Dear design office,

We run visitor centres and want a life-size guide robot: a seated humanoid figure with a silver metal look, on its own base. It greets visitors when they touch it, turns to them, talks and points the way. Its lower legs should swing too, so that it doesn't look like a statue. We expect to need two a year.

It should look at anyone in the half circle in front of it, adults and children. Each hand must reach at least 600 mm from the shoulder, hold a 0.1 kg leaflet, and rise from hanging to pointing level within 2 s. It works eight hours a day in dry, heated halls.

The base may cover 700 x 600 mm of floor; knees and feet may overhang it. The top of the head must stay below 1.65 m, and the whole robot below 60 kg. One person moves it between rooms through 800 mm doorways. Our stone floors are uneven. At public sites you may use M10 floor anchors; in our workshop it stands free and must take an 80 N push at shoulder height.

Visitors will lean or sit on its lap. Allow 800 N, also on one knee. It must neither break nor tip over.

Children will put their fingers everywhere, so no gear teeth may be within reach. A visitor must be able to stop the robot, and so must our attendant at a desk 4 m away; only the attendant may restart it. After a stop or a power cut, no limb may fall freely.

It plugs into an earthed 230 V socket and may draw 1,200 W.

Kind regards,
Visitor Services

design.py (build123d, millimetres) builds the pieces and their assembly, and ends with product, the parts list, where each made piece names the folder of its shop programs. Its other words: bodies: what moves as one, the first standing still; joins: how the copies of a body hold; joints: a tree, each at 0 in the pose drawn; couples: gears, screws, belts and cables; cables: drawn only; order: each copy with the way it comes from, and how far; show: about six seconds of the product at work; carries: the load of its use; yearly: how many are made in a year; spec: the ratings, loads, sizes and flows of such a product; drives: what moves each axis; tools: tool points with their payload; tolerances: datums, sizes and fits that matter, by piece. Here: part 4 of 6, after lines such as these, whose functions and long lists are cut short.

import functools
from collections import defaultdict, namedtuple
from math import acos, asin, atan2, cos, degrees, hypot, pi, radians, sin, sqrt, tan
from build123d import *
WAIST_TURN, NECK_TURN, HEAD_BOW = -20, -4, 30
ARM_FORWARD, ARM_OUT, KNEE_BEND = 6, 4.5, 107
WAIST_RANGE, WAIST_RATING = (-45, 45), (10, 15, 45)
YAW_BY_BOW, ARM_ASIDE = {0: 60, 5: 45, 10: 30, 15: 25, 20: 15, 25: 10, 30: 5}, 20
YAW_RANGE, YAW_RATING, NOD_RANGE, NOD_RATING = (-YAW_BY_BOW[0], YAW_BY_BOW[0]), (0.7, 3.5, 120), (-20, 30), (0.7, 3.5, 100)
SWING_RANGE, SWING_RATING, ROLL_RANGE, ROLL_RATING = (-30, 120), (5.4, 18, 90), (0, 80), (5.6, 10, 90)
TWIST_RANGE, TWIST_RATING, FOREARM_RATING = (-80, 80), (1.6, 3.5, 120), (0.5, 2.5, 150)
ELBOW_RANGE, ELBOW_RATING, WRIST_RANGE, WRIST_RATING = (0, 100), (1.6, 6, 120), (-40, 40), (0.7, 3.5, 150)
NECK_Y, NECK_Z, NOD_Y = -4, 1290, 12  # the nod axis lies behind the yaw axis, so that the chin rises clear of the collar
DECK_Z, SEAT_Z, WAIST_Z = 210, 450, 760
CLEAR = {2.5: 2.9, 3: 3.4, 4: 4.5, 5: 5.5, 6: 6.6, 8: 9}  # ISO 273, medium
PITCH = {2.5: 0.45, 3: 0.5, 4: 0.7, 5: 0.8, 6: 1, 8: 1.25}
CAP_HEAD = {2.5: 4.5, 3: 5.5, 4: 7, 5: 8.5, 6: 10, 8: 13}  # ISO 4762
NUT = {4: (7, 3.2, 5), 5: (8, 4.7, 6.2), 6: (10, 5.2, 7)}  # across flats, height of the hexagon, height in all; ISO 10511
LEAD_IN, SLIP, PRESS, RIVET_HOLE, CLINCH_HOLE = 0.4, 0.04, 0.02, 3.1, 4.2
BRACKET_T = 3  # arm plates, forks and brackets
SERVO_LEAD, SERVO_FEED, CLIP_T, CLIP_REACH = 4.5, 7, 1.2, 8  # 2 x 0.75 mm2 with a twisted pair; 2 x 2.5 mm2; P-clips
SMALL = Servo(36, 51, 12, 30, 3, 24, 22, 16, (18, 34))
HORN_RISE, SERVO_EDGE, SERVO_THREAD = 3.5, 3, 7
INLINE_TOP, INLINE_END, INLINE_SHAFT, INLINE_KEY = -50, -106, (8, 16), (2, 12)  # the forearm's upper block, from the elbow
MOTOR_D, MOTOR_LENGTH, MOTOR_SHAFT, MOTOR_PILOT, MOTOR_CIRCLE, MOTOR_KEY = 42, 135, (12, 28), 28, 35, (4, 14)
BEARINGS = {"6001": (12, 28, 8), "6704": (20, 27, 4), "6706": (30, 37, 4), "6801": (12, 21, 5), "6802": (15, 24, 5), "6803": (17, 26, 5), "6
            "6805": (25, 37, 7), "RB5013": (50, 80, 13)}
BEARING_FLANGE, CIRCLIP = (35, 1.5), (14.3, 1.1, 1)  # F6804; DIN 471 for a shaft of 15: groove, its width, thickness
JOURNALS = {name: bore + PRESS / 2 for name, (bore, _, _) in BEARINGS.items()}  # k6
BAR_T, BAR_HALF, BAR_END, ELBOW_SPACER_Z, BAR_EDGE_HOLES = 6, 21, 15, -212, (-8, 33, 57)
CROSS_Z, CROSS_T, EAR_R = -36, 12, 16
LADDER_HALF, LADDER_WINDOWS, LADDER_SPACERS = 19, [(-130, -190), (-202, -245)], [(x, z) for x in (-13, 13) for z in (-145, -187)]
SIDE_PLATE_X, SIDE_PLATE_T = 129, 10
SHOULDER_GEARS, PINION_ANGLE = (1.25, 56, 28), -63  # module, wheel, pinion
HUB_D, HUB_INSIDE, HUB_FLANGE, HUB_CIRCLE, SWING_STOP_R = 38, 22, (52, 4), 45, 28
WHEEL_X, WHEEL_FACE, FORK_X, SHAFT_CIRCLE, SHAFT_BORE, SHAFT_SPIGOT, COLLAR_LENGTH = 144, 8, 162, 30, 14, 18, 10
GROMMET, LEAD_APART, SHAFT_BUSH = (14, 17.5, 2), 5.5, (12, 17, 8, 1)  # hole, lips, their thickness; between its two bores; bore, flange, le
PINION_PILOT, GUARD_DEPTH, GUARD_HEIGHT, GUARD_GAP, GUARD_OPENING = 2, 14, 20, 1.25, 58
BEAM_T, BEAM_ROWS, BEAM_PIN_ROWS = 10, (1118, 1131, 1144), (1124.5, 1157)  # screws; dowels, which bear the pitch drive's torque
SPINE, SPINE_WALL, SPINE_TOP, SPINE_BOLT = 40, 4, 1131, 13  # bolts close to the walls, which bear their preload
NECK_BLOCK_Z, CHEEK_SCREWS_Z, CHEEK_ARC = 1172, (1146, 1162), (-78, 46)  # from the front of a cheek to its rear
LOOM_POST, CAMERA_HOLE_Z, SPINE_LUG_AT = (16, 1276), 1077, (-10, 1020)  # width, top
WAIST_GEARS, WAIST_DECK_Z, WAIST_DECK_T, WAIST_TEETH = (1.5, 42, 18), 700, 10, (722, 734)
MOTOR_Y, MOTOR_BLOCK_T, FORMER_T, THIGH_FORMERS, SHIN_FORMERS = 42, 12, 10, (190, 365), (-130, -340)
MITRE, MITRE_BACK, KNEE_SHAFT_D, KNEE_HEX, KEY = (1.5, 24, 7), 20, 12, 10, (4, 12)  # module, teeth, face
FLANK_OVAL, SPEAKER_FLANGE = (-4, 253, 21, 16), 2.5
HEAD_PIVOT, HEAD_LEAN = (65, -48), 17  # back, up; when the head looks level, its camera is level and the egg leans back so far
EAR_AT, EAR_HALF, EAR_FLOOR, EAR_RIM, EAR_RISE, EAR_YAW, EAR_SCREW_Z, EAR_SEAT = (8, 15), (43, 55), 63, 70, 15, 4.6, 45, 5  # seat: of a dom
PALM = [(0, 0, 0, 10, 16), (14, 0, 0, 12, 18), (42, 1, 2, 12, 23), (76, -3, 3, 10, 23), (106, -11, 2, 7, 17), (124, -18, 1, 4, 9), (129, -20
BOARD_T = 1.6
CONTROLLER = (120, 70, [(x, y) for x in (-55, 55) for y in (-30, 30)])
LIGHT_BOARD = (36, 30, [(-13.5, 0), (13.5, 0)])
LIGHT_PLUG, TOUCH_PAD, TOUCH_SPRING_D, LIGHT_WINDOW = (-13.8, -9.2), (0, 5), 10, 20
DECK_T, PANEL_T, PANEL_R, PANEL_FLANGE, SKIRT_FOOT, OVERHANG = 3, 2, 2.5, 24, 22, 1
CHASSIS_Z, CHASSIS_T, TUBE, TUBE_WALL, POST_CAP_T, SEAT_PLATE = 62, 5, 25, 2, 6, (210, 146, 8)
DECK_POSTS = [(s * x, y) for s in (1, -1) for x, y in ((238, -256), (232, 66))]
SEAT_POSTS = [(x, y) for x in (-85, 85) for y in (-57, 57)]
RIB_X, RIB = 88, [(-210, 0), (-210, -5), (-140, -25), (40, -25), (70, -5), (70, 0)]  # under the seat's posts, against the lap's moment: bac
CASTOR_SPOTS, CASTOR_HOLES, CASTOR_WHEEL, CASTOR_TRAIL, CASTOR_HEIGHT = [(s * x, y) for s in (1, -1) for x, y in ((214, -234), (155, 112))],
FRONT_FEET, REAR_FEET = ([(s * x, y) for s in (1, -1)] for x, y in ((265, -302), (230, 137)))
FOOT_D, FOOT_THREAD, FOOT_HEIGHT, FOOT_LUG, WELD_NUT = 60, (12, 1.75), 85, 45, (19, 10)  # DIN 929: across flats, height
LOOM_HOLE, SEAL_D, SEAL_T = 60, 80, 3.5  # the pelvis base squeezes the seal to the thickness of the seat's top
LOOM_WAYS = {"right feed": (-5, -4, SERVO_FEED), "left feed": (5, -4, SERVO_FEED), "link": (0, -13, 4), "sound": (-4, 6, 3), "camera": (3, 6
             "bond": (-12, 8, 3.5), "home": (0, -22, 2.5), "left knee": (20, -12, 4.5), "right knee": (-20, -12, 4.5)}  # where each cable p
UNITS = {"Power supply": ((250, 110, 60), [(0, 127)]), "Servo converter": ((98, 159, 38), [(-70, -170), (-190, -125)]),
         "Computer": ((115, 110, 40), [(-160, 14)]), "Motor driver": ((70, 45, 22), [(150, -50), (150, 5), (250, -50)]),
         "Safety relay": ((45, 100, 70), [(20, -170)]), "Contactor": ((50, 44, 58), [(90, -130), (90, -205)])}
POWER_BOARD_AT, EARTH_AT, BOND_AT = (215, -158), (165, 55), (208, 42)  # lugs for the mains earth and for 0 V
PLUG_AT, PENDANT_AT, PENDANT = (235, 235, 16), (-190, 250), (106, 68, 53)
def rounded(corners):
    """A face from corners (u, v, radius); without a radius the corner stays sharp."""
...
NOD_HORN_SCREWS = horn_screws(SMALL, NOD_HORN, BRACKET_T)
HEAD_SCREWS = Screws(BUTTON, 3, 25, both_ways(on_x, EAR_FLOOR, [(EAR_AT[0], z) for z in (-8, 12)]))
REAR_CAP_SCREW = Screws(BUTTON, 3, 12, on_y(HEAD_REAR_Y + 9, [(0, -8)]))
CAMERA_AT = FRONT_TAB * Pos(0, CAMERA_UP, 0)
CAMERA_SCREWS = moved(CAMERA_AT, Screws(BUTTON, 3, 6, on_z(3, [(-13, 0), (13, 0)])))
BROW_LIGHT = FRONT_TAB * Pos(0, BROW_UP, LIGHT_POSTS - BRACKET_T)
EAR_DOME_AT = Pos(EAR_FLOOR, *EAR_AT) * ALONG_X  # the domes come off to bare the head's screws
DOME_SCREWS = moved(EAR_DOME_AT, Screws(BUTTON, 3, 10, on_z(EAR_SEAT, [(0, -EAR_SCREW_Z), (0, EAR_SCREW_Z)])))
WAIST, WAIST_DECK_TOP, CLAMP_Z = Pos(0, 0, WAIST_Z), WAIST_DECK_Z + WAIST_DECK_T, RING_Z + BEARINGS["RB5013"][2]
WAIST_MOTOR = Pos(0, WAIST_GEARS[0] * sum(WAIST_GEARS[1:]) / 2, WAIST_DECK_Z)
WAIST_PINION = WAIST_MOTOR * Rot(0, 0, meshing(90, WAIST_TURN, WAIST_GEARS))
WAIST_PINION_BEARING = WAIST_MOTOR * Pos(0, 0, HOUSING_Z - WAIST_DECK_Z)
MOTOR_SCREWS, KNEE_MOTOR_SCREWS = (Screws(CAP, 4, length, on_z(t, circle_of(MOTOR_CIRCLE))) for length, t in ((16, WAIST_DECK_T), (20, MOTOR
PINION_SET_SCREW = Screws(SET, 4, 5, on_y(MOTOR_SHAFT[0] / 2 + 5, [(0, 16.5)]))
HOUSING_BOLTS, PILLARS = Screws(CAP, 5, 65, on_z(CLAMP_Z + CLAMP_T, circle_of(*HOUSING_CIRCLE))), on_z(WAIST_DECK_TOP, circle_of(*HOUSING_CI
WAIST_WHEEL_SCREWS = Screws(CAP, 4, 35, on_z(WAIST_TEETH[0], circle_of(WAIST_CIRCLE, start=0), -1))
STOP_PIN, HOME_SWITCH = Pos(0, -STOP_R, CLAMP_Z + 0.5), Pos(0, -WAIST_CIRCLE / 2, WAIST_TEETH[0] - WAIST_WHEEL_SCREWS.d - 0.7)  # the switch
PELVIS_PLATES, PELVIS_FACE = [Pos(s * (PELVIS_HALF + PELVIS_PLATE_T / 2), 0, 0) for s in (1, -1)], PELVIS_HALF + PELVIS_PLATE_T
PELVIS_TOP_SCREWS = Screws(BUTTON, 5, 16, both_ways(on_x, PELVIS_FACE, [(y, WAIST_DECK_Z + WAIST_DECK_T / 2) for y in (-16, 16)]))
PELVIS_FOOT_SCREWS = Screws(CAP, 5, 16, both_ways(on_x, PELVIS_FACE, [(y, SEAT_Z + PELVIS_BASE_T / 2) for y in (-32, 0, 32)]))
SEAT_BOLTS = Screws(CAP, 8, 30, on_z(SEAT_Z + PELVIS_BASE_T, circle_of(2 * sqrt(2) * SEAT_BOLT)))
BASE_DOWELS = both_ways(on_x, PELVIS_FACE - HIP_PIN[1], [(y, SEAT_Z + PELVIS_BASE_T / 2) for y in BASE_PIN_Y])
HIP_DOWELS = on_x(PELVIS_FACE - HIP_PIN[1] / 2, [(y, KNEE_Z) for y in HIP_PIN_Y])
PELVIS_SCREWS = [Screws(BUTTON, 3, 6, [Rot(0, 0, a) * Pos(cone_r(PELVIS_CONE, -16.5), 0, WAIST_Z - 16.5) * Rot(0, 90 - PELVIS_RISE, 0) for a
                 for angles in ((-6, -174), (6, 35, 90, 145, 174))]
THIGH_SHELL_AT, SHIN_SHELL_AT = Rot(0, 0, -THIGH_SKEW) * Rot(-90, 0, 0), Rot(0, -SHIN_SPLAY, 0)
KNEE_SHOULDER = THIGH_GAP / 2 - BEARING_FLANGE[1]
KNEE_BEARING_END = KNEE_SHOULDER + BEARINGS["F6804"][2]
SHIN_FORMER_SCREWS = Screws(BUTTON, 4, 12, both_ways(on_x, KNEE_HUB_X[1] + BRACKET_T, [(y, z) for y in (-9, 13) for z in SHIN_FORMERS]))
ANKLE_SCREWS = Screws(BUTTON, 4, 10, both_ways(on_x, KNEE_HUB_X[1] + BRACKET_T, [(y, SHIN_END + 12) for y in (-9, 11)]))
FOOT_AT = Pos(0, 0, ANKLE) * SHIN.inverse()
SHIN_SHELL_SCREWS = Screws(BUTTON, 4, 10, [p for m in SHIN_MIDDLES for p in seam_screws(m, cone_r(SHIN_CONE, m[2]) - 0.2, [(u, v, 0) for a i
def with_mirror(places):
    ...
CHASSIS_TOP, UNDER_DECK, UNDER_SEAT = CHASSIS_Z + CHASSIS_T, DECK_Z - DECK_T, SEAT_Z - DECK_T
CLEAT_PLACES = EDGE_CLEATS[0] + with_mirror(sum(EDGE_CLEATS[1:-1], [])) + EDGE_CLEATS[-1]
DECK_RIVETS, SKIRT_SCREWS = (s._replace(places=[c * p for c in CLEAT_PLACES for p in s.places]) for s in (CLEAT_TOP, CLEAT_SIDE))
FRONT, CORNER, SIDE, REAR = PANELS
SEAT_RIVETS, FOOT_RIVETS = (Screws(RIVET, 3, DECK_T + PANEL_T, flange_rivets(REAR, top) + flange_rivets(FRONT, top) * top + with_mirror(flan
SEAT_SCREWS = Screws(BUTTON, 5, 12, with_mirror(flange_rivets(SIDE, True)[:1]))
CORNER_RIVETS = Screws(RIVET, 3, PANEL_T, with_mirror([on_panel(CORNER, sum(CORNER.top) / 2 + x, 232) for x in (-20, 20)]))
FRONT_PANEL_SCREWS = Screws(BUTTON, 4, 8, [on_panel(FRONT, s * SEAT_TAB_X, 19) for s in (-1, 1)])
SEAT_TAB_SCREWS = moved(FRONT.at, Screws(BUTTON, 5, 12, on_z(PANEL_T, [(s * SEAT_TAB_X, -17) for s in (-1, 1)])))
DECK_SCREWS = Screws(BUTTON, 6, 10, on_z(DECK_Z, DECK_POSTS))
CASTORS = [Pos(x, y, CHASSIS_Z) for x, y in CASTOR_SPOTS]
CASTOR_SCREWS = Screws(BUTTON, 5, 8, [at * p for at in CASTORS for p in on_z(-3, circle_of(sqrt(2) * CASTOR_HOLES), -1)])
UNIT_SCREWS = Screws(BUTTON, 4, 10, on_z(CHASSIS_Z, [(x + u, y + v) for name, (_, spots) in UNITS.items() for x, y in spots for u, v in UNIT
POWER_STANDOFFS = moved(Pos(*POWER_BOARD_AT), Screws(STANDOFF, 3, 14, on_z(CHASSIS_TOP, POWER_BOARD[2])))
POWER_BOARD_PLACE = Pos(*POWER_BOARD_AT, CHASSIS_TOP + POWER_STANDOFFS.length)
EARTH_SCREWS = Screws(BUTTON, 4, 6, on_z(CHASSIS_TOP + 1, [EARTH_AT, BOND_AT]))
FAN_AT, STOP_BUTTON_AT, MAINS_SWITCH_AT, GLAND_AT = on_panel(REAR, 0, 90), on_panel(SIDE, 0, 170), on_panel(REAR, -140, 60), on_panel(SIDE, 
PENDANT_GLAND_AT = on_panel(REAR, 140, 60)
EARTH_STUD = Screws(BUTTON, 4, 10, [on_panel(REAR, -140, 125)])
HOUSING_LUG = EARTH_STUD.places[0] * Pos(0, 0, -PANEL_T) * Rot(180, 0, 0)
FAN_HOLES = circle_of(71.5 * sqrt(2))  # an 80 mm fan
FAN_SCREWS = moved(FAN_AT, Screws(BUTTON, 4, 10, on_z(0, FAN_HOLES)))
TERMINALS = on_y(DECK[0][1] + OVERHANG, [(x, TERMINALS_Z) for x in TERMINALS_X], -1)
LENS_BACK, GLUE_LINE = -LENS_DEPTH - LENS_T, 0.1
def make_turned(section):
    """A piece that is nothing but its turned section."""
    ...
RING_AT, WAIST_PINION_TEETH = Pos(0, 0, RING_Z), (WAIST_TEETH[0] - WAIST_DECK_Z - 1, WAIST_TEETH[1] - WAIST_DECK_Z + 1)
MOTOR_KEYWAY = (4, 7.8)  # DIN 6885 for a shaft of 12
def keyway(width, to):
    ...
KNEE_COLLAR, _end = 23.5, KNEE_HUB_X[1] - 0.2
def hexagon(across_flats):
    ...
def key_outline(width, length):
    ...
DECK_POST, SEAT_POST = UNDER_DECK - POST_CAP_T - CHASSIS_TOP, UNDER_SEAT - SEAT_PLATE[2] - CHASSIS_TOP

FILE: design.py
# ======== Bought parts
def thread(d, place, start, end, male=False, pitch=None):
    return {"male": male, "d": d, "pitch": pitch or PITCH[d], "from": list((place * Pos(0, 0, start)).position), "to": list((place * Pos(0, 0, end)).position)}


def servo_mounts(servo):
    return both_ways(on_z, servo.flange / 2, servo_holes(servo))


def make_servo_case(servo):
    half, tail = servo.width / 2, servo.head - servo.length
    with BuildPart() as case:
        for width, short, height, corner in ((half, 0, servo.flange / 2, 2.5), (servo.cover / 2, 1, servo.flange / 2 + servo.proud, 4)):
            with BuildSketch() as outline:
                add(oblong(-width, width, tail + short, servo.head))
                chamfer(outline.vertices(), corner)
            extrude(amount=height, both=True)
        add(through(disc(8.06), Plane.XY), mode=Mode.SUBTRACT)
        drill(2.5, SERVO_THREAD, servo_mounts(servo))
        with Locations((half, tail + 9, 0), (-half, tail + 9, 0), (0, tail, 0)):  # keyed bus sockets
            Box(6, 6, 11, mode=Mode.SUBTRACT)
    return case.part


def make_servo_output(servo):
    """Horn and idler, on the output shaft."""
    top = horn_top(servo)
    with BuildPart() as output:
        turn(stepped((servo.horn, -top, 3.4 - top), (8, 3.4 - top, top - 3.4), (servo.horn, top - 3.4, top), lead_in=0.3))
        drill(2.5, 3.4, both_ways(on_z, top, circle_of(servo.circle)))
    return output.part

INLINE_MOUNTS = both_ways(on_y, SMALL.flange / 2, INLINE_HOLES)


def make_inline_case():
    with BuildPart() as case:
        for width, short, depth, corner in ((SMALL.width / 2, 0, SMALL.flange / 2, 1), (SMALL.cover / 2, 3, SMALL.flange / 2 + 3.5, 4)):
            with BuildSketch(Plane.XZ) as outline:
                add(oblong(-width, width, INLINE_END + short, INLINE_TOP - short))
                chamfer(outline.vertices(), corner)
            extrude(amount=depth, both=True)
        drill(3, 0.8, both_ways(on_y, SMALL.flange / 2 + 3.5, [(x, z) for x in (-8, 8) for z in (INLINE_TOP - 8, INLINE_END + 8)]))
        drill(2.5, SERVO_THREAD, INLINE_MOUNTS)
        drill(INLINE_SHAFT[0] + 0.02, 20.1, on_z(INLINE_END, [(0, 0)], -1))
        drill(INLINE_SHAFT[0] + 5, 3.1, on_z(INLINE_END + 20.05, [(0, 0)]))  # round the output gear
        with Locations(*((s * SMALL.width / 2, 0, INLINE_TOP - 22) for s in (-1, 1))):
            Box(6, 6, 11, mode=Mode.SUBTRACT)
    return case.part


def make_inline_shaft():
    d, length = INLINE_SHAFT
    with BuildPart() as shaft:
        turn(stepped((d - 0.02, INLINE_END - length, INLINE_END + 17), (d + 4, INLINE_END + 17, INLINE_END + 20)))
        add(INLINE_KEY_AT * through(key_outline(*INLINE_KEY), Plane.YZ, 0, 10), mode=Mode.SUBTRACT)
    return shaft.part


MOTOR_MOUNTS, MOTOR_KEY_AT = on_z(0, circle_of(MOTOR_CIRCLE)), Pos(MOTOR_SHAFT[0] / 2 - 2.5, 0, MOTOR_SHAFT[1] - 1 - MOTOR_KEY[1] / 2)


def make_gearmotor():
    """Gearhead, motor and encoder behind the face z = 0."""
    with BuildPart() as case:
        turn(stepped((34, -MOTOR_LENGTH, 14 - MOTOR_LENGTH), (MOTOR_D - 2, 14 - MOTOR_LENGTH, -58), (MOTOR_D, -58, 0), (MOTOR_PILOT - SLIP, 0, 2)))
        drill(MOTOR_SHAFT[0] + 0.02, 22.1, [Pos(0, 0, 2)])
        drill(4, 9, MOTOR_MOUNTS)
    return case.part


def make_gearmotor_shaft():
    d, length = MOTOR_SHAFT
    with BuildPart() as shaft:
        turn(stepped((d - 0.02, -20, length)))
        add(MOTOR_KEY_AT * through(key_outline(*MOTOR_KEY), Plane.YZ, 0, 10), mode=Mode.SUBTRACT)
    return shaft.part


def make_mitre_gear(hub, screws=()):
    """Straight bevel teeth on a cone of 45 degrees; origin at the apex, the first tooth and the keyway on +x."""
    module, teeth, face = MITRE
    cone, side = module * teeth / sqrt(2), sqrt(0.5)
    base = cone * cos(radians(20))
    roll = lambda r: sqrt(r * r / base ** 2 - 1) - acos(base / r) if r > base else 0
    half = lambda h: ((pi * module / 2 - 0.16) / (2 * cone) + roll(cone) - roll(cone + h)) / side
    heel = lambda h, a=0: Vector((cone + h) * side * cos(a), (cone + h) * side * sin(a), (cone - h) * side)
    heights, toe = [module * k for k in (-1.5, -1, -0.5, 0, 0.5, 1)], 1 - face / cone
    corners = [heel(h, -half(h)) for h in heights] + [heel(h, half(h)) for h in heights[::-1]]
    corners = [p * (cone / p.dot(Vector(side, 0, side))) for p in corners]
    tooth = Solid.make_loft([Wire.make_polygon([p * k for p in corners]) for k in (toe, 1)], ruled=True)
    root = heel(-1.25 * module)
    with BuildPart() as gear:
        turn([(KNEE_SHAFT_D / 2, root.Z * toe), (root.X * toe, root.Z * toe), (root.X, root.Z), (root.X, MITRE_BACK), *(p for d, a, b in hub for p in ((d / 2, a), (d / 2, b))), (KNEE_SHAFT_D / 2, hub[-1][2])])
        add([tooth.rotate(Axis.Z, 360 * k / teeth) for k in range(teeth)])
        keyway(*MOTOR_KEYWAY)
        tap(*screws)
    return gear.part


# The wheel's hub runs in the knee's bearing; the pinion's stands on the inner ring of its own.
MITRE_SET_SCREW, _block = Screws(SET, 4, 5, on_y(MOTOR_SHAFT[0] / 2 + 5, [(0, MITRE_BACK + 3.5)])), MOTOR_Y - MOTOR_BLOCK_T
MITRE_WHEEL_HUB = [(KNEE_COLLAR, MITRE_BACK, KNEE_SHOULDER), (JOURNALS["F6804"], KNEE_SHOULDER, KNEE_BEARING_END)]
MITRE_PINION_HUB = [(22, MITRE_BACK, _block - 1), (16.8, _block - 1, _block)]


def make_key(size):
    """DIN 6885, form A."""
    with BuildPart() as key:
        add(through(key_outline(*size), Plane.YZ, 0, size[0]))
    return key.part


def make_ring(name, outer):
    """One ring of a bearing; the outer one holds balls and shields."""
    (bore, seat, width), flanged = BEARINGS[name], name.startswith("F")
    middle, foot = round(bore + 0.32 * (seat - bore), 1), BEARING_FLANGE[1] * flanged
    with BuildPart() as ring:
        if outer:
            turn(stepped(*[(BEARING_FLANGE[0], 0, foot)] * flanged, (seat, foot, width), bores=[(middle + 0.1, 0, width)], lead_in=0.3))
        else:
            turn(stepped((middle, 0, width), bores=[(bore, 0, width)], lead_in=0.2))
    return ring.part


def make_screw(kind, d, length):
    tip = [(0, -length), (0.38 * d, -length), (d / 2, 0.12 * d - length), (d / 2, 0)]
    with BuildPart() as screw:
        if kind == BUTTON:  # ISO 7380
            top = 0.55 * d
            dome = [(0.95 * d, 0.08 * d), (0.74 * d, 0.38 * d), (0.38 * d, top)]
            edges = [*Wire.make_polygon([dome[-1], (0, top), *tip, (0.95 * d, 0), dome[0]], close=False).edges(), Edge.make_three_point_arc(*dome)]
            add(Solid.revolve(Plane.XZ * Face(Wire(edges)), 360, Axis.Z))
        elif kind == CAP:  # ISO 4762
            top, r = d, CAP_HEAD[d] / 2
            turn([*tip, (r, 0), (r, 0.9 * d), (r - 0.1 * d, top), (0, top)])
        else:  # ISO 4026
            top = 0
            turn([*tip, (0, 0)])
        add(through(hexagon({BUTTON: 0.62, CAP: 0.8, SET: 0.5}[kind] * d), Plane.XY, top - 0.4 * d, top), mode=Mode.SUBTRACT)
    return screw.part


def make_rivet(d, grip):
    r, h = 0.875 * d, 0.6 * d
    with BuildPart() as rivet:
        edges = [*Wire.make_polygon([(r, 0), (d / 2, 0), (d / 2, -grip), (r, -grip)], close=False).edges(), Edge.make_line((0, h), (0, -grip - h)),
                 Edge.make_three_point_arc((r, 0), (0.6 * r, 0.74 * h), (0, h)), Edge.make_three_point_arc((r, -grip), (0.6 * r, -grip - 0.74 * h), (0, -grip - h))]
        add(Solid.revolve(Plane.XZ * Face(Wire(edges)), 360, Axis.Z))
    return rivet.part


def make_lock_nut(d):
    flats, height, top = NUT[d]
    with BuildPart() as nut:
        add(through(hexagon(flats), Plane.XY, 0, height))
        turn([(d / 2, height), (0.47 * flats, height), (0.4 * flats, top), (d / 2, top)])
        drill(d, 0, [Location()], above=2 * height)
    return nut.part


def make_standoff(d, length, stud=True):
    """Hexagonal; tapped at its top, and with a stud or a second tapped hole at z = 0."""
    with BuildPart() as standoff:
        add(through(hexagon(d + 2), Plane.XY, 0, length))
        drill(d, 8, [Pos(0, 0, length)])
        if stud:
            Cylinder(d / 2, STUD, align=(Align.CENTER, Align.CENTER, Align.MAX))
        else:
            drill(d, 8, [Rot(180, 0, 0)])
    return standoff.part


def make_bush(d, bore, start, end):
    return make_turned(stepped((d, start, end), bores=[(bore, start, end)], lead_in=0))


def make_castor_fork():
    drop = CASTOR_WHEEL / 2 - CASTOR_HEIGHT
    with BuildPart() as fork:
        add(through(oblong(-31, 31, -31, 31, 6), Plane.XY, -3, 0))
        turn(stepped((38, -8, -3), lead_in=0))
        cheeks = through(rounded([(-14, -7), (18, -7), (8, drop + 10, 10), (-CASTOR_TRAIL + 2, drop - 12, 8), (-CASTOR_TRAIL - 10, drop, 6)]), Plane.YZ, -13, 13)
        add(cheeks - through(oblong(-10.2, 10.2, -60, 60), Plane.XY, -60, -8.5))
        add(through(disc(8, (-CASTOR_TRAIL, drop)), Plane.YZ, -14, 14))
        clear(CASTOR_SCREWS, at=CASTORS[0])
    return fork.part


def make_castor_wheel():
    with BuildPart() as wheel:
        add(Pos(0, -CASTOR_TRAIL, CASTOR_WHEEL / 2 - CASTOR_HEIGHT) * ALONG_X * make_turned(stepped((CASTOR_WHEEL, -10, 10), bores=[(8.1, -10, 10)], lead_in=2)))
    return wheel.part


def make_levelling_foot(lug):
    """A rigid pad on z = 0 with the spanner's hexagon below the skirt; the stud turns in a pad that has a lug."""
    with BuildPart() as foot:
        turn([(0, 0), (FOOT_D / 2, 0), (FOOT_D / 2, 5), (12, 10), (0, 10)])
        add(through(hexagon(WELD_NUT[0]), Plane.XY, 10, SKIRT_FOOT - 3))
        turn(stepped((FOOT_THREAD[0], 10, FOOT_HEIGHT), lead_in=1))
        if lug:
            add(through(oblong(-13, 13, 0, FOOT_LUG + 13, 12) - disc(11, (0, FOOT_LUG)), Plane.XY, 0, 4))
    return foot.part


def make_loom_seal():
    """Shuts the way down to the mains; each cable pierces it."""
    with BuildPart() as seal:
        with BuildSketch():
            Circle(SEAL_D / 2)
            add([disc(d, (x, y)) for x, y, d in LOOM_WAYS.values()], mode=Mode.SUBTRACT)
        extrude(amount=SEAL_T)
    return seal.part


def make_pendant():
    """The attendant's box, with a second stop button and the only reset."""
    length, width, height = PENDANT
    with BuildPart() as pendant:
        with BuildSketch():
            RectangleRounded(length, width, 6)
        extrude(amount=height)
        with Locations((-length / 4, 0, height + 7)):
            Cylinder(9, 14)
        with Locations((-length / 4, 0, height + 20)):
            Cylinder(20, 12)
        with Locations((length / 4, 0, height + 5)):
            Cylinder(14, 10)
    return pendant.part


def make_cable_clip():
    loop = (CLIP_REACH, SERVO_LEAD / 2 + CLIP_T)
    with BuildPart() as clip:
        with BuildSketch(Plane.XZ):
            add([oblong(-4, CLIP_REACH, 0, CLIP_T), disc(2 * loop[1], loop)])
            add(disc(SERVO_LEAD, loop), mode=Mode.SUBTRACT)
        extrude(amount=4, both=True)
        drill(CLEAR[3], 0, [Location()], above=CLIP_T)
    return clip.part


def make_circlip():
    groove, _, t = CIRCLIP
    with BuildPart() as clip:
        with BuildSketch():
            Circle(groove / 2 + 1.7)
            Circle(groove / 2, mode=Mode.SUBTRACT)
            add(oblong(-1, 1, 0, groove), mode=Mode.SUBTRACT)
        extrude(amount=t)
    return clip.part


def make_unit(size, holes, depth=8, d=4):
    """A boxed electronic unit on z = 0, with cooling ribs and a terminal strip toward +x."""
    width, length, height = size
    with BuildPart() as unit:
        add(through(oblong(-width / 2, width / 2, -length / 2, length / 2, 2), Plane.XY, 0, height))
        add(through(oblong(width / 2 - 8, width / 2, 6 - length / 2, length / 2 - 6), Plane.XY, height / 2, height), mode=Mode.SUBTRACT)
        add([through(oblong(6 - width / 2, width / 2 - 14, k * length / 7 - 2, k * length / 7 + 2), Plane.XY, height - 2, height) for k in range(-2, 3)], mode=Mode.SUBTRACT)
        drill(d, depth, on_z(0, holes, -1))
    return unit.part


AMPLIFIER_HOLES = [tuple((AMPLIFIER.inverse() * p).position)[:2] for p in AMPLIFIER_SCREWS.places]


def make_fan():
    with BuildPart() as fan:
        with BuildSketch():
            RectangleRounded(80, 80, 4)
            Circle(38, mode=Mode.SUBTRACT)
            Circle(16)
            with PolarLocations(27, 7):
                Rectangle(25, 9)
        extrude(amount=-25)
        drill(4, 12, on_z(0, FAN_HOLES))
    return fan.part


def make_speaker():
    with BuildPart() as speaker:
        with BuildSketch():
            Circle(20)
            SlotOverall(56, 10, rotation=90)
        extrude(amount=SPEAKER_FLANGE)
        turn([(0, SPEAKER_FLANGE), (18, SPEAKER_FLANGE), (11, 10), (11, 17), (0, 17)])
        add(Solid.make_cone(16, 5, 6), mode=Mode.SUBTRACT)
        clear(SPEAKER_SCREWS, at=SPEAKER_AT)
    return speaker.part


def make_camera():
    with BuildPart() as camera:
        add(through(oblong(-18, 18, -9, 9, 2), Plane.XY, 0, 3))
        turn(stepped((15, 3, 9), (12, 9, 18)))
        clear(CAMERA_SCREWS, at=CAMERA_AT)
    return camera.part


def make_mains_switch():
    with BuildPart() as switch:
        add([through(oblong(-14, 14, -23.5, 23.5, 1), Plane.XY, -28, 0), through(oblong(-16, 16, -26, 26, 2), Plane.XY, 0, 2), through(oblong(-10, 10, 2, 20, 1), Plane.XY, 2, 6)])
        add([through(rounded([(s * 14, -PANEL_T - 0.1), (s * 14.6, -PANEL_T - 0.1), (s * 14, -8)]), Plane.XZ, -8, 8) for s in (-1, 1)])
    return switch.part


def make_panel_nut(d, flats, height, top=0):
    with BuildPart() as nut:
        add(through(hexagon(flats) - disc(d), Plane.XY, top - height, top))
    return nut.part


def make_mains_plug():
    with BuildPart() as plug:
        turn(stepped((10, 0, 14), (24, 14, 30), (32, 30, 48), lead_in=2))
        with Locations((-9.5, 0, 57), (9.5, 0, 57)):
            Cylinder(2.4, 19)
    return plug.part


def make_cable_tie(tail):
    """Round post and loom, which run along z; its tail is not cut off."""
    half, front = LOOM_POST[0] / 2, -BRACKET_T / 2
    room = [(-half, front, 0), (half, front, 0), (half, -front, 0), (3, 3 - front, 0), (-3, 3 - front, 0), (-half, -front, 0)]
    with BuildPart() as tie:
        add(through(rounded([(*p, 1) for p in beside(room, -1.2, closed=True)]) - rounded(room), Plane.XY, -2.3, 2.3))
        add(through(oblong(half + 0.5, half + 8, -3.5, 3.5, 1), Plane.XZ, -3.5, 3.5))
        add(through(strip([(half + 7, -0.8), *tail], 1.6, 6), Plane.XZ, -2.3, 2.3))
    return tie.part


def make_bushing(hole, bore):
    """Snaps into the spine's wall; its head bears on z = 0."""
    r, barb = hole / 2 - 0.05, -SPINE_WALL - 0.1
    with BuildPart() as bushing:
        turn([(bore / 2, barb - 2), (r - 0.4, barb - 2), (r + 0.45, barb), (r, barb), (r, 0), (r + 1.5, 0), (r + 1.5, 1.5), (bore / 2 + 1, 1.5), (bore / 2, 0.5)])
    return bushing.part


def make_lead_grommet():
    """Sits in the fork and grips the arm's two leads, so that only their loops move as the arm lifts; its slit is not drawn"""
    hole, lips, t = GROMMET
    with BuildPart() as grommet:
        turn(stepped((lips, -t, 0), (hole, 0, BRACKET_T), (lips, BRACKET_T, BRACKET_T + t), lead_in=0.8))
        drill(SERVO_LEAD, BRACKET_T + 2 * t, on_z(BRACKET_T + t, [(s * LEAD_APART / 2, 0) for s in (-1, 1)]))
    return grommet.part


def make_shaft_bush():
    """Lines the shoulder shaft's mouth, round the leads; its flange bears on z = 0."""
    bore, flange, length, t = SHAFT_BUSH
    with BuildPart() as bush:
        turn(stepped((flange, -t, 0), (SHAFT_BORE + 2 * PRESS, 0, length - t), bores=[(bore, -t, length - t)]))
    return bush.part


def make_touch_spring():
    with BuildPart() as spring:
        turn([(0, 0), (TOUCH_SPRING_D / 2, 0), (TOUCH_SPRING_D / 2, 20), (TOUCH_SPRING_D / 2 - 0.5, 20), (TOUCH_SPRING_D / 2 - 0.5, 0.3), (0, 0.3)])
        split(bisect_by=Plane(TOUCH_AT.inverse() * BUTTON_FACE * Pos(0, 0, LENS_BACK)), keep=Keep.BOTTOM)
    return spring.part


def make_earth_lug():
    with BuildPart() as lug:
        add([through(disc(9) - disc(4.3), Plane.XY, 0, 1), through(oblong(-18, -4, -2, 2), Plane.XY, 0, 1), through(oblong(-18, -9, -2, 2), Plane.XY, 1, 4)])
    return lug.part


STOP_BUTTON = stepped((21, -45, -14), (22, -14, 0), (29, 0, 5), (18, 5, 14), (40, 14, 26), lead_in=1.5)
GLAND = stepped((12, -8, 0), (17, 0, 3.5), (12, 3.5, 5.5), (16.7, 5.5, 22), bores=[(6.5, -8, 22)], lead_in=0.5)
BINDING_POST = stepped((8 - 0.2, -14, -8), (8, -8, 0), (14, 0, 5), (8, 5, 7), (13, 7, 19), lead_in=1)
PROXIMITY_SWITCH = stepped((5, -30, 0))


# ======== Assembly: where each copy stands, which link carries it, and how it goes in
PLACES, LINKS, JOINS, ORDER = defaultdict(list), defaultdict(list), [], []
SIDES = {1: "Left", -1: "Right"}
# On the right side these pieces are turned over, for they are symmetric about another plane than YZ.
TURNED_OVER = {**dict.fromkeys(["Arm plate", "Cap yoke", "Shoulder fork", "Twist block", "Wrist spindle", "In-line servo shaft", "Flank bracket",
                                "Ear dome", "Knee former", "Hip former", "Knee drum", "Knee shaft", "Knee key", "Mitre wheel", "Servo key", "Cable clip", "Wrist block", "Gear pane", "Leaflet clip"], Rot(0, 0, 180)),
               **dict.fromkeys(["Flank", "Thigh plate", "Upper shin former", "Lower shin former", "Arm former"], Rot(0, 180, 0))}
X, Y, Z = Vector(1, 0, 0), Vector(0, 1, 0), Vector(0, 0, 1)


def listed(v):
    return [round(c, 4) + 0.0 for c in v]


def axis_of(place):
    return Plane(place).z_dir


class Bench:
    """Notes the steps in which a group is built. Places and ways are those of the left side, in its frame."""

    def __init__(self, link, frame=Location(), side=1, root=Location(), steps=None):
        self.link, self.frame, self.side, self.root, self.steps = link, frame, side, root, [] if steps is None else steps

    def view(self, link=None, frame=Location(), side=None):
        """The same steps go on, for another link, frame or side."""
        return Bench(link or self.link, self.frame * frame, side or self.side, self.root, self.steps)

    def aside(self, link=None, frame=Location()):
        """A new group."""
        return Bench(link or self.link, self.frame * frame, self.side, self.root)

    def place(self, place):
        return self.root * (self.frame * place if self.side > 0 else mirrored(self.frame * place))

    def point(self, p):
        return self.place(Pos(p)).position

    def way(self, v):
        return self.point(v) - self.point((0, 0, 0))

    def copy(self, name, place, link=None):
        PLACES[name].append(self.place(place) * (TURNED_OVER.get(name, Location()) if self.side < 0 else Location()))
        LINKS[link or self.link].append(f"{name}-{len(PLACES[name])}")
        return LINKS[link or self.link][-1]

    def step(self, copies, *ways):
        ways = [self.way(w) for w in ways]
        self.steps.append({"put": copies, **({"path": [listed(w) for w in ways]} if len(ways) > 1 else {"from": listed(ways[0].normalized()), "travel": round(ways[0].length)})})

    def put(self, name, place=Location(), *ways, join=None, to=()):
        """One copy, which comes along the ways: from its place outward."""
        copy = self.copy(name, place)
        self.step([copy], *(ways or [100 * Z]))
        JOINS.extend([copy, other, join] for other in ([to] if isinstance(to, str) else to))
        return copy

    def along(self, name, places, travel, **join):
        """Copies that come each along its own z axis; those that come the same way go in together."""
        batches = defaultdict(list)
        for place in places:
            batches[tuple(listed(axis_of(place) * travel))].append(self.copy(name, place))
        for way, copies in batches.items():
            self.step(copies, Vector(way))
            JOINS.extend([copy, join["to"], join["join"]] for copy in copies if join)
        return sum(batches.values(), [])

    def fasten(self, *sets):
        for s in sets:
            self.along(fastener(s), s.places, s.length + 6)

    def bolt(self, bolts, grip):
        """Screws with lock nuts."""
        self.fasten(bolts)
        self.nuts(bolts, grip)

    def nuts(self, bolts, grip):
        self.along(f"Lock nut M{bolts.d}", [p * Pos(0, 0, -grip) * Rot(180, 0, 0) for p in bolts.places], bolts.length - grip + 4)

    def clip(self, clip):
        place, screw = clip
        self.along("Cable clip", [place], 8)
        self.fasten(screw)

    def unit(self, names, place, link, way, turned=Location()):
        """A bought unit: its first part stays with this link, and its second turns with the other."""
        copies = [self.copy(names[0], place), self.copy(names[1], place * turned, link)]
        self.step(copies, way)
        return copies

    def bearing(self, size, place, link, travel, seat=None):
        """Pressed into a seat, if one is named; gives the inner ring."""
        outer, inner = self.unit([f"Bearing {size} {ring} ring" for ring in ("outer", "inner")], place, link, axis_of(place) * travel)
        if seat:
            JOINS.append([outer, seat, "press"])
        return inner

    def servo(self, size, place, link, way, turned=Location()):
        return self.unit([f"{size} servo case", f"{size} servo output"], place, link, way, turned)

    def mount(self, name, group, *ways):
        name = f"{name} {1 + sum(g['group'].startswith(name) for g in ORDER)}"
        ORDER.append({"group": name, "steps": group.steps})
        self.step([f"@{name}"], *ways)

    def hinge(self, name, moves, place, span=None, way=1, **more):
        """About z of the place; on the right side, the same angle gives the mirrored motion."""
        JOINTS.append({"name": name, "type": "hinge", "on": self.link, "moves": moves, "at": listed(self.place(place).position),
                       "axis": listed(self.way(axis_of(place)) * way * self.side), **({"range": list(span)} if span else {}), **more})

    def drive(self, name, moves, place, span, motor, rating, way=1, **more):
        self.hinge(name, moves, place, span, way, **more)
        DRIVES.append({"joint": name, "by": motor, **dict(zip(("rated", "peak", "speed"), rating)), "brake": False})


JOINTS, DRIVES, COUPLES, TOOLS, FASTENERS = [], [], [], [], {}


def fastener(s):
    """Screws into tapped metal go in with medium thread lock; bolts have lock nuts."""
    name = f"{s.kind} {'M' * (s.kind != RIVET)}{s.d}x{s.length:g}"
    FASTENERS[name] = s
    return name


def build_housing():
    """Deck and seat are riveted into one cover; each skirt unscrews, and opens the way to fuses, units and switches."""
    b = Bench("base")
    b.put("Deck", Pos(0, 0, DECK_Z))
    b.step([b.copy("Cleat", place) for place in CLEAT_PLACES], -60 * Z)
    b.fasten(DECK_RIVETS)
    for name in ("Front skirt", "Left nose skirt", "Right nose skirt", "Left side skirt", "Right side skirt", "Rear skirt"):
        b.put(name, Location(), -200 * Z)
    b.fasten(SKIRT_SCREWS)
    for post, place in zip(("Red terminal", "Black terminal"), TERMINALS):
        b.along(post, [place], 30)
    b.along("Terminal nut", [p * Pos(0, 0, -PANEL_T) for p in TERMINALS], -30)
    rear = Bench("base")
    panel = rear.put("Seat rear panel", REAR.at)
    rear.along("Fan", [FAN_AT * Pos(0, 0, -PANEL_T)], -40)
    rear.fasten(FAN_SCREWS)
    rear.along("Earth lug", [HOUSING_LUG], 20)
    rear.bolt(EARTH_STUD, PANEL_T + 1)
    rear.along("Mains switch", [MAINS_SWITCH_AT], 40, to=panel, join="snap")
    rear.along("Cable gland", [PENDANT_GLAND_AT], 20)
    rear.along("Gland nut", [PENDANT_GLAND_AT * Pos(0, 0, -PANEL_T)], -20)
    b.mount("rear panel", rear, 100 * Z)
    b.put("Seat front panel", FRONT.at)
    b.bolt(FRONT_PANEL_SCREWS, PANEL_T)
    for side, word in SIDES.items():
        b.view(side=side).put(f"{word} seat side panel", SIDE.at, 80 * X)
        b.view(side=side).put(f"{word} seat corner panel", CORNER.at, 60 * (X - Y))
    b.fasten(FOOT_RIVETS, CORNER_RIVETS)
    b.bolt(SEAT_TAB_SCREWS, PANEL_T + DECK_T)
    b.along("Cable gland", [GLAND_AT], 20)
    b.along("Gland nut", [GLAND_AT * Pos(0, 0, -PANEL_T)], -20)
    b.view(side=-1).along("Stop button", [STOP_BUTTON_AT], 60)
    b.view(side=-1).along("Stop button nut", [STOP_BUTTON_AT * Pos(0, 0, -PANEL_T)], -60)
    b.put("Seat top", Pos(0, 0, SEAT_Z))
    b.fasten(SEAT_RIVETS)
    b.bolt(SEAT_SCREWS, DECK_T + PANEL_T)
    return b


def build_pedestal(b):
    chassis = b.put("Chassis", Pos(0, 0, CHASSIS_Z))
    for s in SIDES:
        b.put("Chassis rib", Pos(s * RIB_X, 0, CHASSIS_Z), -30 * Z, join="weld", to=chassis)
    for x, y in DECK_POSTS:
        post = b.put("Deck post", Pos(x, y, CHASSIS_TOP), join="weld", to=chassis)
        b.put("Post cap", Pos(x, y, CHASSIS_TOP + DECK_POST), join="weld", to=post)
    posts = [b.put("Seat post", Pos(x, y, CHASSIS_TOP), join="weld", to=chassis) for x, y in SEAT_POSTS]
    b.put("Seat plate", Pos(0, 0, UNDER_SEAT), join="weld", to=posts)
    b.along("Weld nut", on_z(CHASSIS_Z, FRONT_FEET + REAR_FEET), -30, to=chassis, join="weld")
    b.along("Levelling foot", on_z(0, FRONT_FEET), -50)
    b.along("Bolt-down foot", [Pos(x, y) for x, y in REAR_FEET], -50)
    for place in CASTORS:
        b.unit(["Castor fork", "Castor wheel"], place, "base", -40 * Z)
    b.fasten(CASTOR_SCREWS)
    for name, (_, spots) in UNITS.items():
        b.along(name, [Pos(x, y, CHASSIS_TOP) for x, y in spots], 60)
    b.fasten(UNIT_SCREWS, POWER_STANDOFFS)
    b.put("Power board", POWER_BOARD_PLACE)
    b.fasten(on_top(POWER_STANDOFFS, BOARD_T, 6))
    b.along("Earth lug", [Pos(*at, CHASSIS_TOP) for at in (EARTH_AT, BOND_AT)], 100)
    b.fasten(EARTH_SCREWS)
    b.mount("housing", build_housing(), 450 * Z)
    b.fasten(DECK_SCREWS)


def build_waist(b):
    b.put("Loom seal", Pos(0, 0, UNDER_SEAT))
    base = b.aside()
    base.along("Hip dowel", BASE_DOWELS, 20, to=base.put("Pelvis base", Pos(0, 0, SEAT_Z)), join="press")
    b.mount("pelvis base", base, 100 * Z)
    b.fasten(SEAT_BOLTS)
    for side in SIDES:
        plate = b.view(side=side).aside()
        plate.along("Hip dowel", HIP_DOWELS, 20, to=plate.put("Pelvis plate", PELVIS_PLATES[0]), join="press")
        b.view(side=side).mount("pelvis plate", plate, 30 * X)
    b.fasten(PELVIS_FOOT_SCREWS)
    deck = b.aside()
    deck.put("Waist deck", Pos(0, 0, WAIST_DECK_Z))
    motor = deck.unit(["Gearmotor", "Gearmotor shaft"], WAIST_MOTOR, "waist pinion", -50 * Z, WAIST_MOTOR.inverse() * WAIST_PINION)
    deck.fasten(moved(WAIST_MOTOR, MOTOR_SCREWS))
    deck.view("waist pinion", WAIST_PINION).put("Motor key", MOTOR_KEY_AT, 8 * X)
    pinion = deck.view("waist pinion").put("Waist pinion", WAIST_PINION, 30 * Z)
    deck.view("waist pinion").fasten(moved(WAIST_PINION, PINION_SET_SCREW))
    deck.along("Home switch", [HOME_SWITCH], -45)
    deck.along("Switch nut", [Pos(0, HOME_SWITCH.position.Y, z) * Rot(a, 0, 0) for z, a in ((WAIST_DECK_Z, 180), (WAIST_DECK_TOP, 0))], 20)
    ring = b.aside()
    turning = ring.view("trunk", TORSO)
    support = ring.bearing("6704", WAIST_PINION_BEARING, "waist pinion", -15, ring.put("Waist housing", RING_AT))
    inner = ring.bearing("RB5013", RING_AT, "trunk", 30)  # slides into an H7 seat, and the clamp ring holds it
    ring.put("Clamp ring", Pos(0, 0, CLAMP_Z))
    rotor = turning.put("Waist rotor", RING_AT, join="press", to=inner)
    turning.put("Long stop pin", STOP_PIN, 30 * Z, join="press", to=rotor)
    wheel = turning.put("Waist wheel", RING_AT, -30 * Z)
    turning.fasten(WAIST_WHEEL_SCREWS)
    ring.along("Waist pillar", PILLARS, -40)
    ring.mount("waist deck", deck, -60 * Z)
    JOINS.append([support, pinion, "glue"])  # retaining compound
    ring.fasten(HOUSING_BOLTS)
    b.mount("waist ring", ring, 200 * Z)
    b.fasten(PELVIS_TOP_SCREWS)
    b.view("trunk", TORSO).put("Waist liner", RING_AT, join="glue", to=rotor)
    b.drive("waist", "trunk", WAIST, [a - WAIST_TURN for a in WAIST_RANGE], motor, WAIST_RATING, after={f"{word.lower()} shoulder roll": ARM_ASIDE for word in SIDES.values()})
    b.hinge("waist pinion", "waist pinion", WAIST_MOTOR)
    COUPLES.append({"follows": "waist pinion", "drive": "waist", "ratio": -WAIST_GEARS[1] / WAIST_GEARS[2], "between": [pinion, wheel]})

def twist_set(b, link, link_block, size, angle=0):
    """Block, a spaced pair of bearings, spindle and servo; gives the servo. Its case is screwed down after the recess has centred its horn."""
    turning, block, between = b.view(link, Rot(0, 0, angle)), b.put("Twist block"), Pos(0, 0, TWIST_BEARINGS[0] + BEARINGS["6805"][2])
    inners = [b.bearing("6805", Pos(0, 0, TWIST_BEARINGS[0]), link, 40, block)]
    b.put("Outer twist spacer", between, 30 * Z)
    turning.put("Inner twist spacer", between, 30 * Z)
    inners.append(b.bearing("6805", Pos(0, 0, TWIST_BEARINGS[1]), link, 25, block))
    turning.put("Twist spindle", Location(), 45 * Z, join="press", to=inners)
    servo = b.servo(size, TWIST_SERVO, link, 30 * Z, Rot(0, 0, -angle))
    turning.fasten(TWIST_HORN_SCREWS)
    b.fasten(TWIST_CASE_SCREWS)
    turning.put(link_block, LINK_AT, -20 * Z)
    turning.fasten(LINK_SCREWS)
    return servo


def build_shoulder(trunk):
    """The pitch drive on its side plate, with the fork."""
    b, word = trunk.aside(), SIDES[trunk.side]
    name = word.lower()
    link, geared = f"{name} shoulder", f"{name} shoulder pinion"
    turning = b.view(link)
    plate = b.put(f"{word} side plate", SIDE_PLATE_AT)
    b.along("Short stop pin", SWING_STOPS, 15, to=plate, join="press")
    b.along("Dowel", GUARD_DOWELS, 15, to=plate, join="press")
    inner = b.bearing("6706", PINION_SEAT * Pos(0, 0, -BEARINGS["6706"][2]), geared, 15, plate)
    pinion = b.view(geared).put("Shoulder pinion", PINION_AT, 25 * X, join="press", to=inner)
    hub = b.put("Shoulder hub", HUB_AT, -30 * X)
    b.fasten(HUB_SCREWS)
    first = b.bearing("6804", HUB_AT * Pos(0, 0, SIDE_PLATE_T - BEARINGS["6804"][2]), link, 20, hub)
    shaft = turning.put("Shoulder shaft", SHAFT_AT, 60 * X, join="press", to=first)  # a tube through the hub backs the inner ring
    JOINS.append([b.bearing("6804", HUB_AT * Pos(0, 0, -HUB_INSIDE), link, -20, hub), shaft, "press"])  # by both rings at once
    turning.put("Shaft collar", COLLAR_AT, -20 * X)
    turning.fasten(COLLAR_SET_SCREWS)
    turning.put("Shaft bush", COLLAR_AT, -15 * X, join="press", to=shaft)
    servo = b.servo("Large", PITCH_SERVO, geared, -25 * X, PITCH_SERVO.inverse() * PITCH_HORN)
    b.view(geared).fasten(PINION_SCREWS)
    b.fasten(PITCH_CASE_SCREWS)
    pinned = turning.aside()
    wheel = pinned.put("Shoulder wheel", WHEEL_AT)
    pinned.along("Short stop pin", [WHEEL_PIN], -15, to=wheel, join="press")
    b.mount("wheel", pinned, 30 * X)
    guard = b.aside()
    ring = guard.put(f"{word} gear guard", GUARD_AT)
    outboard = guard.bearing("6801", PINION_SEAT * Pos(0, 0, GUARD_DEPTH), geared, -25, ring)
    guard.put("Gear pane", GUARD_AT, -20 * Y, join="glue", to=ring)
    b.mount("guard", guard, 30 * X)
    JOINS.append([outboard, pinion, "press"])
    b.fasten(GUARD_SCREWS)
    fork = turning.aside()
    fork.along("Lead grommet", [GROMMET_AT], 10, to=fork.put("Shoulder fork", FORK_AT), join="snap")
    b.mount("fork", fork, 30 * X)
    turning.fasten(FORK_SCREWS)
    trunk.mount("shoulder", b, 80 * X)
    trunk.fasten(BEAM_END_SCREWS)
    b.drive(f"{name} shoulder pitch", link, SHOULDER * ALONG_X, [a - ARM_FORWARD for a in SWING_RANGE], servo, SWING_RATING, -1, after={f"{name} shoulder roll": ARM_ASIDE})
    b.hinge(geared, geared, PINION_AXIS, way=-1)
    COUPLES.append({"follows": geared, "drive": f"{name} shoulder pitch", "ratio": -SHOULDER_GEARS[1] / SHOULDER_GEARS[2], "between": [pinion, wheel]})


def build_neck(trunk):
    b = trunk.aside()
    twist = b.view(frame=Pos(0, NECK_Y, 0) * NECK_TWIST)
    yaw = twist_set(twist, "neck", "Neck link block", "Small", -NECK_TURN)
    for place in NECK_PLATES:
        b.put("Neck plate", place, place.position.X * X)
    b.put("Loom post", LOOM_POST_AT, 20 * Y)
    twist.fasten(TWIST_SIDE_SCREWS, TWIST_TAIL_SCREWS)
    bars = b.aside("neck", NECK)
    nod = bars.servo("Small", NOD_SERVO, "head", 50 * Z, Rot(0, 0, HEAD_BOW - HEAD_LEAN))
    for place in NECK_BARS:
        bars.put("Neck bar", place, place.position.X * X)
    bars.fasten(NOD_CASE_SCREWS)
    b.mount("neck bars", bars, 40 * Z)
    b.view("neck", NECK).fasten(NECK_BAR_SCREWS)
    trunk.mount("neck", b, 100 * Z)
    trunk.bolt(NECK_BOLTS, SPINE + 2 * BRACKET_T)
    trunk.fasten(CHEEK_STANDOFFS)
    for side, word in SIDES.items():
        trunk.view(side=side).put(f"{word} neck cheek", Pos(0, NECK_Y, 0), 2 * X, 150 * Z)
    trunk.fasten(CHEEK_SCREWS)
    trunk.drive("neck yaw", "neck", NECK * Pos(0, 0, NECK_BLOCK_Z), [a - NECK_TURN for a in YAW_RANGE], yaw, YAW_RATING, after={"neck pitch": -HEAD_BOW})
    bars.drive("neck pitch", "head", NOD_SERVO, [a - HEAD_BOW for a in NOD_RANGE], nod, NOD_RATING, after={"neck yaw": -NECK_TURN})


def light_on(b, sheet, place, touch=False):
    """A light board on two self-clinching standoffs; with a touch spring, it faces the sheet."""
    seat, posts = (place * TURNED_IN, TOUCH_POSTS) if touch else (place, LIGHT_POSTS)
    b.along(f"Clinch standoff M3x{posts}", [seat * Pos(*p, -posts) for p in LIGHT_BOARD[2]], -15, to=sheet, join="press")  # clinched
    light = b.aside() if touch else b
    board, = light.along("Light board", [place], 20)
    if touch:
        light.along("Touch spring", [TOUCH_AT], 20, to=board, join="solder")
        b.mount("touch board", light, axis_of(seat) * 25)
    b.fasten(moved(seat, LIGHT_SCREWS))


def build_trunk(b):
    spine = b.aside()
    tube = spine.put("Spine", SPINE_AT)
    for name, place in SPINE_HOLES.items():
        spine.along(f"{name} bushing", [place], 12, to=tube, join="snap")
    spine.along("Earth lug", [SPINE_LUG], 20)
    spine.fasten(SPINE_LUG_SCREW)
    for place in SPINE_ANGLES:
        spine.put("Spine angle", place, place.position.X * X)
    spine.bolt(SPINE_FOOT_BOLTS, SPINE + 2 * SPINE_ANGLE[1])
    b.mount("spine", spine, 50 * Z)
    b.fasten(SPINE_FOOT_SCREWS)
    b.put("Waist sleeve", WAIST, 400 * Z)
    b.fasten(SLEEVE_SCREWS)
    for side in SIDES:
        bracket = b.view(side=side).aside()
        bracket.put("Flank bracket", FLANK_BRACKET_AT)
        bracket.along("Speaker", [SPEAKER_AT], 20)
        bracket.fasten(SPEAKER_SCREWS)
        b.view(side=side).mount("flank bracket", bracket, 100 * X)
    b.bolt(FLANK_BOLTS, SPINE + 2 * BRACKET_T)
    pinned = b.aside()
    pinned.along("Dowel", with_mirror(BEAM_DOWELS), 15, to=pinned.put("Shoulder beam", BEAM_AT), join="press")
    b.mount("beam", pinned, -60 * Y)
    b.bolt(BEAM_BOLTS, SPINE + BEAM_T)
    build_neck(b)
    tray = b.aside()
    sheet = tray.put("Board tray", TRAY_AT)
    tray.along("Clinch standoff M3x10", [CONTROLLER_AT * Pos(*p, -CONTROLLER_POSTS) for p in CONTROLLER[2]], -15, to=sheet, join="press")  # clinched
    tray.along("Amplifier", [AMPLIFIER], 30)
    tray.fasten(AMPLIFIER_SCREWS)
    b.mount("tray", tray, -80 * Y)
    b.fasten(TRAY_SCREWS)
    b.along("Controller board", [CONTROLLER_AT], 80)
    b.fasten(CONTROLLER_SCREWS, COLLAR_STANDOFFS, BACK_STANDOFFS)
    for side in SIDES:
        build_shoulder(b.view(side=side))


def close_trunk(b):
    b.put("Collar", Location(), 200 * Z)
    b.fasten(COLLAR_SCREWS)
    b.put("Back plate", Location(), 150 * Y)
    b.fasten(BACK_SCREWS)
    chest = b.aside()
    light_on(chest, chest.put("Chest plate"), HEART_LIGHT, touch=True)
    heart = b.aside()
    bezel, = heart.along("Bezel", [BUTTON_FACE], 15, to=heart.put("Heart", HEART), join="glue")
    heart.along("Button lens", [BUTTON_FACE], 15, to=bezel, join="glue")
    chest.mount("heart", heart, axis_of(HEART) * 40)
    chest.along("Chest bracket", [CHEST_BRACKET_AT], -40)
    chest.fasten(HEART_SCREWS)
    b.mount("chest", chest, -200 * Y)
    b.fasten(STRAP_SCREWS, CHEST_SIDE_SCREWS)
    for side in SIDES:
        b.view(side=side).put("Flank", FLANK_AT, 100 * X)
        b.view(side=side).fasten(FLANK_SCREWS)


def build_hips(b):
    front = b.aside()
    front.put("Crotch", WAIST, 40 * Y, join="glue", to=front.put("Pelvis front shell", WAIST))
    b.mount("pelvis front", front, -120 * Y)
    b.fasten(PELVIS_SCREWS[0])
    for side in SIDES:
        build_leg(b.view(side=side))
    b.put("Pelvis rear shell", WAIST, 120 * Y)
    b.fasten(PELVIS_SCREWS[1])


def build_head(trunk):
    b = Bench("head", root=TORSO * HEAD, steps=trunk.steps)
    frame = b.aside()
    light_on(frame, frame.put("Head frame"), BROW_LIGHT)
    frame.along("Camera", [CAMERA_AT], 30)
    frame.fasten(CAMERA_SCREWS)
    b.mount("head frame", frame, 60 * Z)
    b.fasten(NOD_HORN_SCREWS)
    face = b.aside()
    shell = face.put("Head shell")
    visor = face.put("Visor", Location(), -60 * Y, join="glue", to=shell)
    for side in SIDES:
        face.view(side=side).along("Insert M3", [p * Pos(0, 0, -EAR_SEAT) for p in DOME_SCREWS.places], 10, to=shell, join="press")  # set in hot
    for name in ("Brow window", "Eye band"):
        face.put(name, Location(), -20 * Y, join="glue", to=visor)
    b.mount("face", face, -200 * Y)
    b.fasten(HEAD_SCREWS)
    for side in SIDES:
        b.view(side=side).put("Ear dome", EAR_DOME_AT, 30 * X)
        b.view(side=side).fasten(DOME_SCREWS)
    b.put("Rear cap", Location(), 60 * Y)
    b.fasten(REAR_CAP_SCREW)


def build_forearm(elbow, name):
    """From the elbow's ears to the wrist servo, without its shell."""
    b = elbow.aside(f"{name} forearm", ELBOW)
    link = f"{name} wrist"
    turning = b.view(link)
    spindle = turning.put("Wrist spindle")
    for holder, at, size, sunk, travel in (("Cuff", CUFF_AT, "6803", 0, -15), ("Wrist block", WRIST_BEARING, "6802", BEARINGS["6802"][2], 15)):
        block = b.aside()
        JOINS.append([block.bearing(size, at * Pos(0, 0, -sunk), link, travel, block.put(holder, at)), spindle, "press"])
        b.mount("spindle bearing", block, 130 * Z)
    turning.put("Circlip", WRIST_BEARING * Pos(0, 0, 0.05), 15 * Z, join="snap", to=spindle)
    keyed = b.aside()
    twist = keyed.unit(["In-line servo case", "In-line servo shaft"], Location(), link, 30 * Z)
    keyed.view(link).put("Servo key", INLINE_KEY_AT, 8 * X)
    b.mount("in-line servo", keyed, 30 * Z)
    for place in LADDERS:
        b.put("Forearm plate", place, place.position.Y * Y)
    b.fasten(WRIST_BLOCK_SCREWS, LADDER_END_SCREWS, INLINE_SCREWS)
    for x, z in LADDER_SPACERS:
        b.put("Ladder spacer", Pos(x, SMALL.flange / 2, z) * ALONG_Y, 2 * x * X)
    b.fasten(WRIST_SPACER_SCREWS)
    b.clip(FOREARM_CLIP)
    b.put("Cross plate", Pos(0, 0, CROSS_Z), 30 * Z)
    b.fasten(LADDER_TOP_SCREWS)
    for place in ELBOW_EARS:
        b.put("Elbow ear", place, place.position.X * X)
    b.fasten(EAR_SCREWS, *FOREARM_STANDOFFS)
    ladder = b.aside(link)
    bend = ladder.servo("Small", WRIST_SERVO, f"{name} hand", 50 * X)
    for place in LADDERS:
        ladder.put("Wrist plate", place, place.position.Y * Y)
    ladder.fasten(WRIST_CASE_SCREWS)
    b.mount("ladder", ladder, -30 * Z)
    turning.fasten(SPINDLE_SCREWS)
    b.drive(f"{name} forearm twist", link, WRIST_BEARING, TWIST_RANGE, twist, FOREARM_RATING)
    ladder.drive(f"{name} wrist", f"{name} hand", WRIST_SERVO, WRIST_RANGE, bend, WRIST_RATING, after={f"{name} shoulder roll": ARM_ASIDE})
    return b


def build_arm(trunk):
    word = SIDES[trunk.side]
    name = word.lower()
    b, link = trunk.aside(f"{name} upper arm", ARM), f"{name} elbow"
    twist = twist_set(b.view(frame=ARM_TWIST), link, "Arm link block", "Brushless")
    for place in ARM_PLATES:
        b.put("Arm plate", place, place.position.Y * Y)
    for place, screws in zip(ARM_FORMERS[::-1], ARM_FORMER_SCREWS[::-1]):
        b.put("Arm former", place, 20 * axis_of(screws.places[0]))
        b.fasten(screws)
    roll = b.servo("Heavy", ALONG_Y, f"{name} shoulder", 100 * Z, Rot(0, 0, -ARM_OUT))
    b.fasten(ROLL_CASE_SCREWS)
    b.put("Cap yoke", YOKE_AT, 30 * Z)
    b.along(fastener(YOKE_SCREWS), YOKE_SCREWS.places, 40)
    b.clip(ARM_CLIP)
    b.clip(TWIST_CLIP)
    elbow = b.aside(link)
    bend = elbow.servo("Medium", ELBOW_SERVO, f"{name} forearm", 50 * Y)
    for place in BARS:
        elbow.put("Elbow bar", place, place.position.X * X)
    elbow.fasten(ELBOW_CASE_SCREWS)
    elbow.put("Elbow spacer", Pos(0, 0, ELBOW_SPACER_Z), 50 * Y)
    elbow.fasten(ELBOW_SPACER_SCREWS)
    elbow.clip(ELBOW_CLIP)
    b.mount("elbow", elbow, -30 * Z)
    b.view(link).fasten(BAR_TOP_SCREWS)
    b.put(f"{word} upper arm shell", Location(), -300 * Z)
    b.fasten(UPPER_SHELL_SCREWS)
    b.mount("forearm", build_forearm(elbow, name), -50 * Z)
    forearm = b.view(f"{name} forearm", ELBOW)
    forearm.fasten(ELBOW_HORN_SCREWS)
    shell = forearm.aside()
    shell.put("Wrist pane", Location(), 10 * Y, -60 * Z, join="glue", to=shell.put("Forearm shell"))
    b.mount("forearm shell", shell, -330 * Z)
    forearm.fasten(FOREARM_SHELL_SCREWS, CUFF_SCREWS)
    hand = forearm.aside(f"{name} hand")
    mitten = hand.put(f"{word} hand", HAND_AT)
    hand.along("Insert M3", [p * Pos(0, 0, -HAND_SEAT) for p in HAND_SCREWS.places], 10, to=mitten, join="press")  # set in hot
    hand.put("Leaflet clip", HAND_AT, -40 * X)
    hand.put("Wrist fork", WRIST, 20 * Z)
    hand.fasten(HAND_SCREWS)
    b.mount("hand", hand, -40 * Z)
    forearm.view(f"{name} hand").fasten(WRIST_HORN_SCREWS)
    trunk.mount("arm", b, 100 * X)
    fork, upper = trunk.view(f"{name} shoulder", FORK_AT), trunk.view(f"{name} upper arm", ARM)
    for place in HORN_HUBS:
        fork.put("Horn hub", place, axis_of(place) * 4, 60 * Z)
    fork.fasten(HORN_HUB_SCREWS, ROLL_HORN_SCREWS)
    upper.put("Shoulder cap" if trunk.side > 0 else "Right shoulder cap", CAP_AT, 100 * Z)
    upper.fasten(CAP_SCREWS)
    fork.drive(f"{name} shoulder roll", f"{name} upper arm", ALONG_Y, [a - ARM_OUT for a in ROLL_RANGE], roll, ROLL_RATING)
    b.drive(f"{name} arm twist", link, ARM_TWIST, TWIST_RANGE, twist, TWIST_RATING)
    elbow.drive(f"{name} elbow", f"{name} forearm", ELBOW_SERVO, ELBOW_RANGE, bend, ELBOW_RATING, -1, after={f"{name} shoulder roll": ARM_ASIDE})
    TOOLS.append({"on": mitten, "at": listed(hand.point((HAND_AT * Pos(PALM[3][1], 0, -PALM[3][0])).position)), "payload_kg": 0.1})


def build_shin(thigh, link):
    b = thigh.aside(link, SHIN)
    b.put("Shin channel")
    for name, z in zip(("Upper shin former", "Lower shin former"), SHIN_FORMERS):
        b.put(name, Pos(0, 0, z), 80 * Y)
    b.fasten(SHIN_FORMER_SCREWS)
    foot = b.aside()
    shoe = foot.put("Foot", FOOT_AT)
    foot.along("Insert M4", [p * Pos(0, 0, -BRACKET_T - 0.2) for p in ANKLE_SCREWS.places], 10, to=shoe, join="press")  # set in hot
    b.mount("foot", foot, -40 * Z)
    b.fasten(ANKLE_SCREWS)
    b.put("Shin shell", SHIN_SHELL_AT, axis_of(SHIN_SHELL_AT) * 470)
    b.fasten(SHIN_SHELL_SCREWS)
    return b
